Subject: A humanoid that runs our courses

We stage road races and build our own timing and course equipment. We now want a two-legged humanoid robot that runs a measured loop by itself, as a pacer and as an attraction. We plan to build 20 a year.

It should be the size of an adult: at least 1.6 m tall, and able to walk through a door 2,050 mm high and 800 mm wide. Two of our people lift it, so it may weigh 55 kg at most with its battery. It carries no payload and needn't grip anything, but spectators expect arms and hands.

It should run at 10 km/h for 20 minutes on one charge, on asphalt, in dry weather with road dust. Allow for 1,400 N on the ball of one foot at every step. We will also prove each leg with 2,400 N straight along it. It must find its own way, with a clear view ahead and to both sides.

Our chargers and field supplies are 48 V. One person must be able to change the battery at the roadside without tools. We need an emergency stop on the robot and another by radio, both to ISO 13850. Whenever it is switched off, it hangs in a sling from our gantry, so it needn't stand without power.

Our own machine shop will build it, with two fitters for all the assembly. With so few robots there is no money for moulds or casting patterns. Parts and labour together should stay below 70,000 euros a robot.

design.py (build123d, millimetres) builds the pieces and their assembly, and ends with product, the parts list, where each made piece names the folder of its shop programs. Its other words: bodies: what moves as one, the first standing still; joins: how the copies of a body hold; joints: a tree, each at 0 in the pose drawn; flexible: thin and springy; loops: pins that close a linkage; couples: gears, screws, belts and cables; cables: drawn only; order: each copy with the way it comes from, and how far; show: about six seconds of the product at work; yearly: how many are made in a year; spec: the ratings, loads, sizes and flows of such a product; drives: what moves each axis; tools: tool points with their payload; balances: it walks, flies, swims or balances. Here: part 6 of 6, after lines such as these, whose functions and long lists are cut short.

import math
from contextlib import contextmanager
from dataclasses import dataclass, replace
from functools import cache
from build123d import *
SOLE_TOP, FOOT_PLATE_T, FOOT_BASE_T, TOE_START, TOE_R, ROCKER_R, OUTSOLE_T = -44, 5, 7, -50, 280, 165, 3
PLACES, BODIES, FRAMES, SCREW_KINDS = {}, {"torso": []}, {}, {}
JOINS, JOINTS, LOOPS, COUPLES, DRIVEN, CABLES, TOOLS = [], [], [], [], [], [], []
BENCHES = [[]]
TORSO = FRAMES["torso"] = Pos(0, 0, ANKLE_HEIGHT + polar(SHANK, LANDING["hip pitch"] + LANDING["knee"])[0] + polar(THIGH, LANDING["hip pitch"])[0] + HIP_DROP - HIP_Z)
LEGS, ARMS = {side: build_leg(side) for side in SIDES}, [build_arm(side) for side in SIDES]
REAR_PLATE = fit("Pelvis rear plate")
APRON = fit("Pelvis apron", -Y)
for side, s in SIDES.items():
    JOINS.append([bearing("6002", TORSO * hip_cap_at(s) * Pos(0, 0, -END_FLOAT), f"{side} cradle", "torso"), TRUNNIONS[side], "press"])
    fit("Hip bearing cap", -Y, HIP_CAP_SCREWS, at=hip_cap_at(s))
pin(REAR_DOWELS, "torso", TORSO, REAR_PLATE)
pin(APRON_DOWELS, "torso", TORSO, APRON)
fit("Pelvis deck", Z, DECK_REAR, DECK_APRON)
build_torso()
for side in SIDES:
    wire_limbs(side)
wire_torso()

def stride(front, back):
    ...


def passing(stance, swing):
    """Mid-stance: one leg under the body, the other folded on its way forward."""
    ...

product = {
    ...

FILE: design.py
    # Rails
    #   BATTERY    48 V, 135 A peak, 40 A running: cell module, 16 mm2 leads, blind-mate plug, power board. The button on the charge display is the main switch:
    #              it works the protection board's output switch, so the pack goes in and comes out dead. Over the plug's CAN pair that board gives the motion
    #              computer the pack's current, cell voltages and temperatures, and the current that it allows; it warns before it trips, and the robot slows and stops
    #   DRIVES     48 V, 135 A peak: BATTERY through the contactor (two 16 mm2 leads, booted lugs), to six keyed outlets. The motion computer shares this current out
    #              Above 57 V the chopper on the power board puts the brake resistor across it (38 A, 2.2 kW), whether the contactor is open or shut
    #              Its 1.5 milliohm transistor loses 3 W. The branch has a 20 A time-lag fuse and a 60 A plug, and the resistor's thermostat lies in the stop chain
    #   +12V       12 V, 10 A: the converter, fused at 7.5 A on BATTERY; feeds both computers (5 mm leads), which feed their sensors
    #   AUXILIARY  12 V, fused at 2 A: fans (2.5 mm lead), radio stop receiver (3 mm lead). The pack's fan runs from the protection board
    #   WATCH      12 V, 0.4 A, made on the power board: comparators, chopper and stop chain
    #   each driver board makes its own 12 V (gates), 5 V (encoders) and 3.3 V (controller, CAN) from DRIVES, 2 W in all, and only above 33 V
    # Motors: each on the driver board in its own housing by three phase leads and its thermistor's; both encoders' readers are on that board. There are no brakes
    # Limb cables hold two 200 C power cores and a CAN pair; a fuse stands wherever the section steps down
    #   leg       9 mm, 6 mm2, 60 A slow fuse: hip yaw (70 A peak in the phases), hip pitch and knee (120 A); 14 A running, 105 A for a stance's 0.15 s
    #   shank     5 mm, 1.5 mm2, 20 A in-line fuse on the thigh: both ankle drives (30 A); 4 A running, 26 A at push-off
    #   hip roll  7 mm, 2.5 mm2, 30 A fuse (120 A in the phases, at low speed only); 3 A running
    #   arm       3.8 mm, 1 mm2, 20 A fuse: shoulder pitch (70 A), shoulder roll, arm yaw and elbow (20 A); 3 A running, 30 A as the swing reverses
    # Each limb, and the pack, is one CAN bus of the motion computer, which also reads the inertial unit (3 mm) and has Ethernet (4 mm) to the perception computer
    # Perception computer: spinning lidar (5 mm), dome lidar and LED ring (4 and 2 mm), two antennas (3 mm coaxial)
    # Stop chain: WATCH, stop button, the receiver's relay, the brake resistor's thermostat, start button with its holding relay, contactor coil (2.5 mm leads). Any stop drops DRIVES,
    # and only the start button brings it back; the relay's second contact tells the motion computer
    # On start the power board charges DRIVES through 2.2 ohms, and a comparator lets the contactor close once DRIVES has 90 % of BATTERY
    # Cables are threaded before their contacts are clipped into the plugs. Each limb's last plug holds its bus terminator; only the limbs' plugs are pieces
    "cables": CABLES,
    "order": BENCHES[0],
    "show": [{"move": pose, "seconds": 0.75} for pose in 2 * [passing("right", "left"), stride("left", "right"), passing("left", "right"), stride("right", "left")]],
    "spec": {"grams": 55000, "volts": 48,
             "loads": [{"on": "Foot bracket-1", "newtons": 2400, "way": [0, 0, 1], "at": list(FRAMES["right foot"].position)},  # proof load along the leg
                       {"on": "Foot plate-1", "newtons": 1400, "way": [0, 0, 1], "at": list((FRAMES["right foot"] * Pos(0, -85, SOLE_TOP + 2)).position)}]},  # running, on the ball of the foot
}
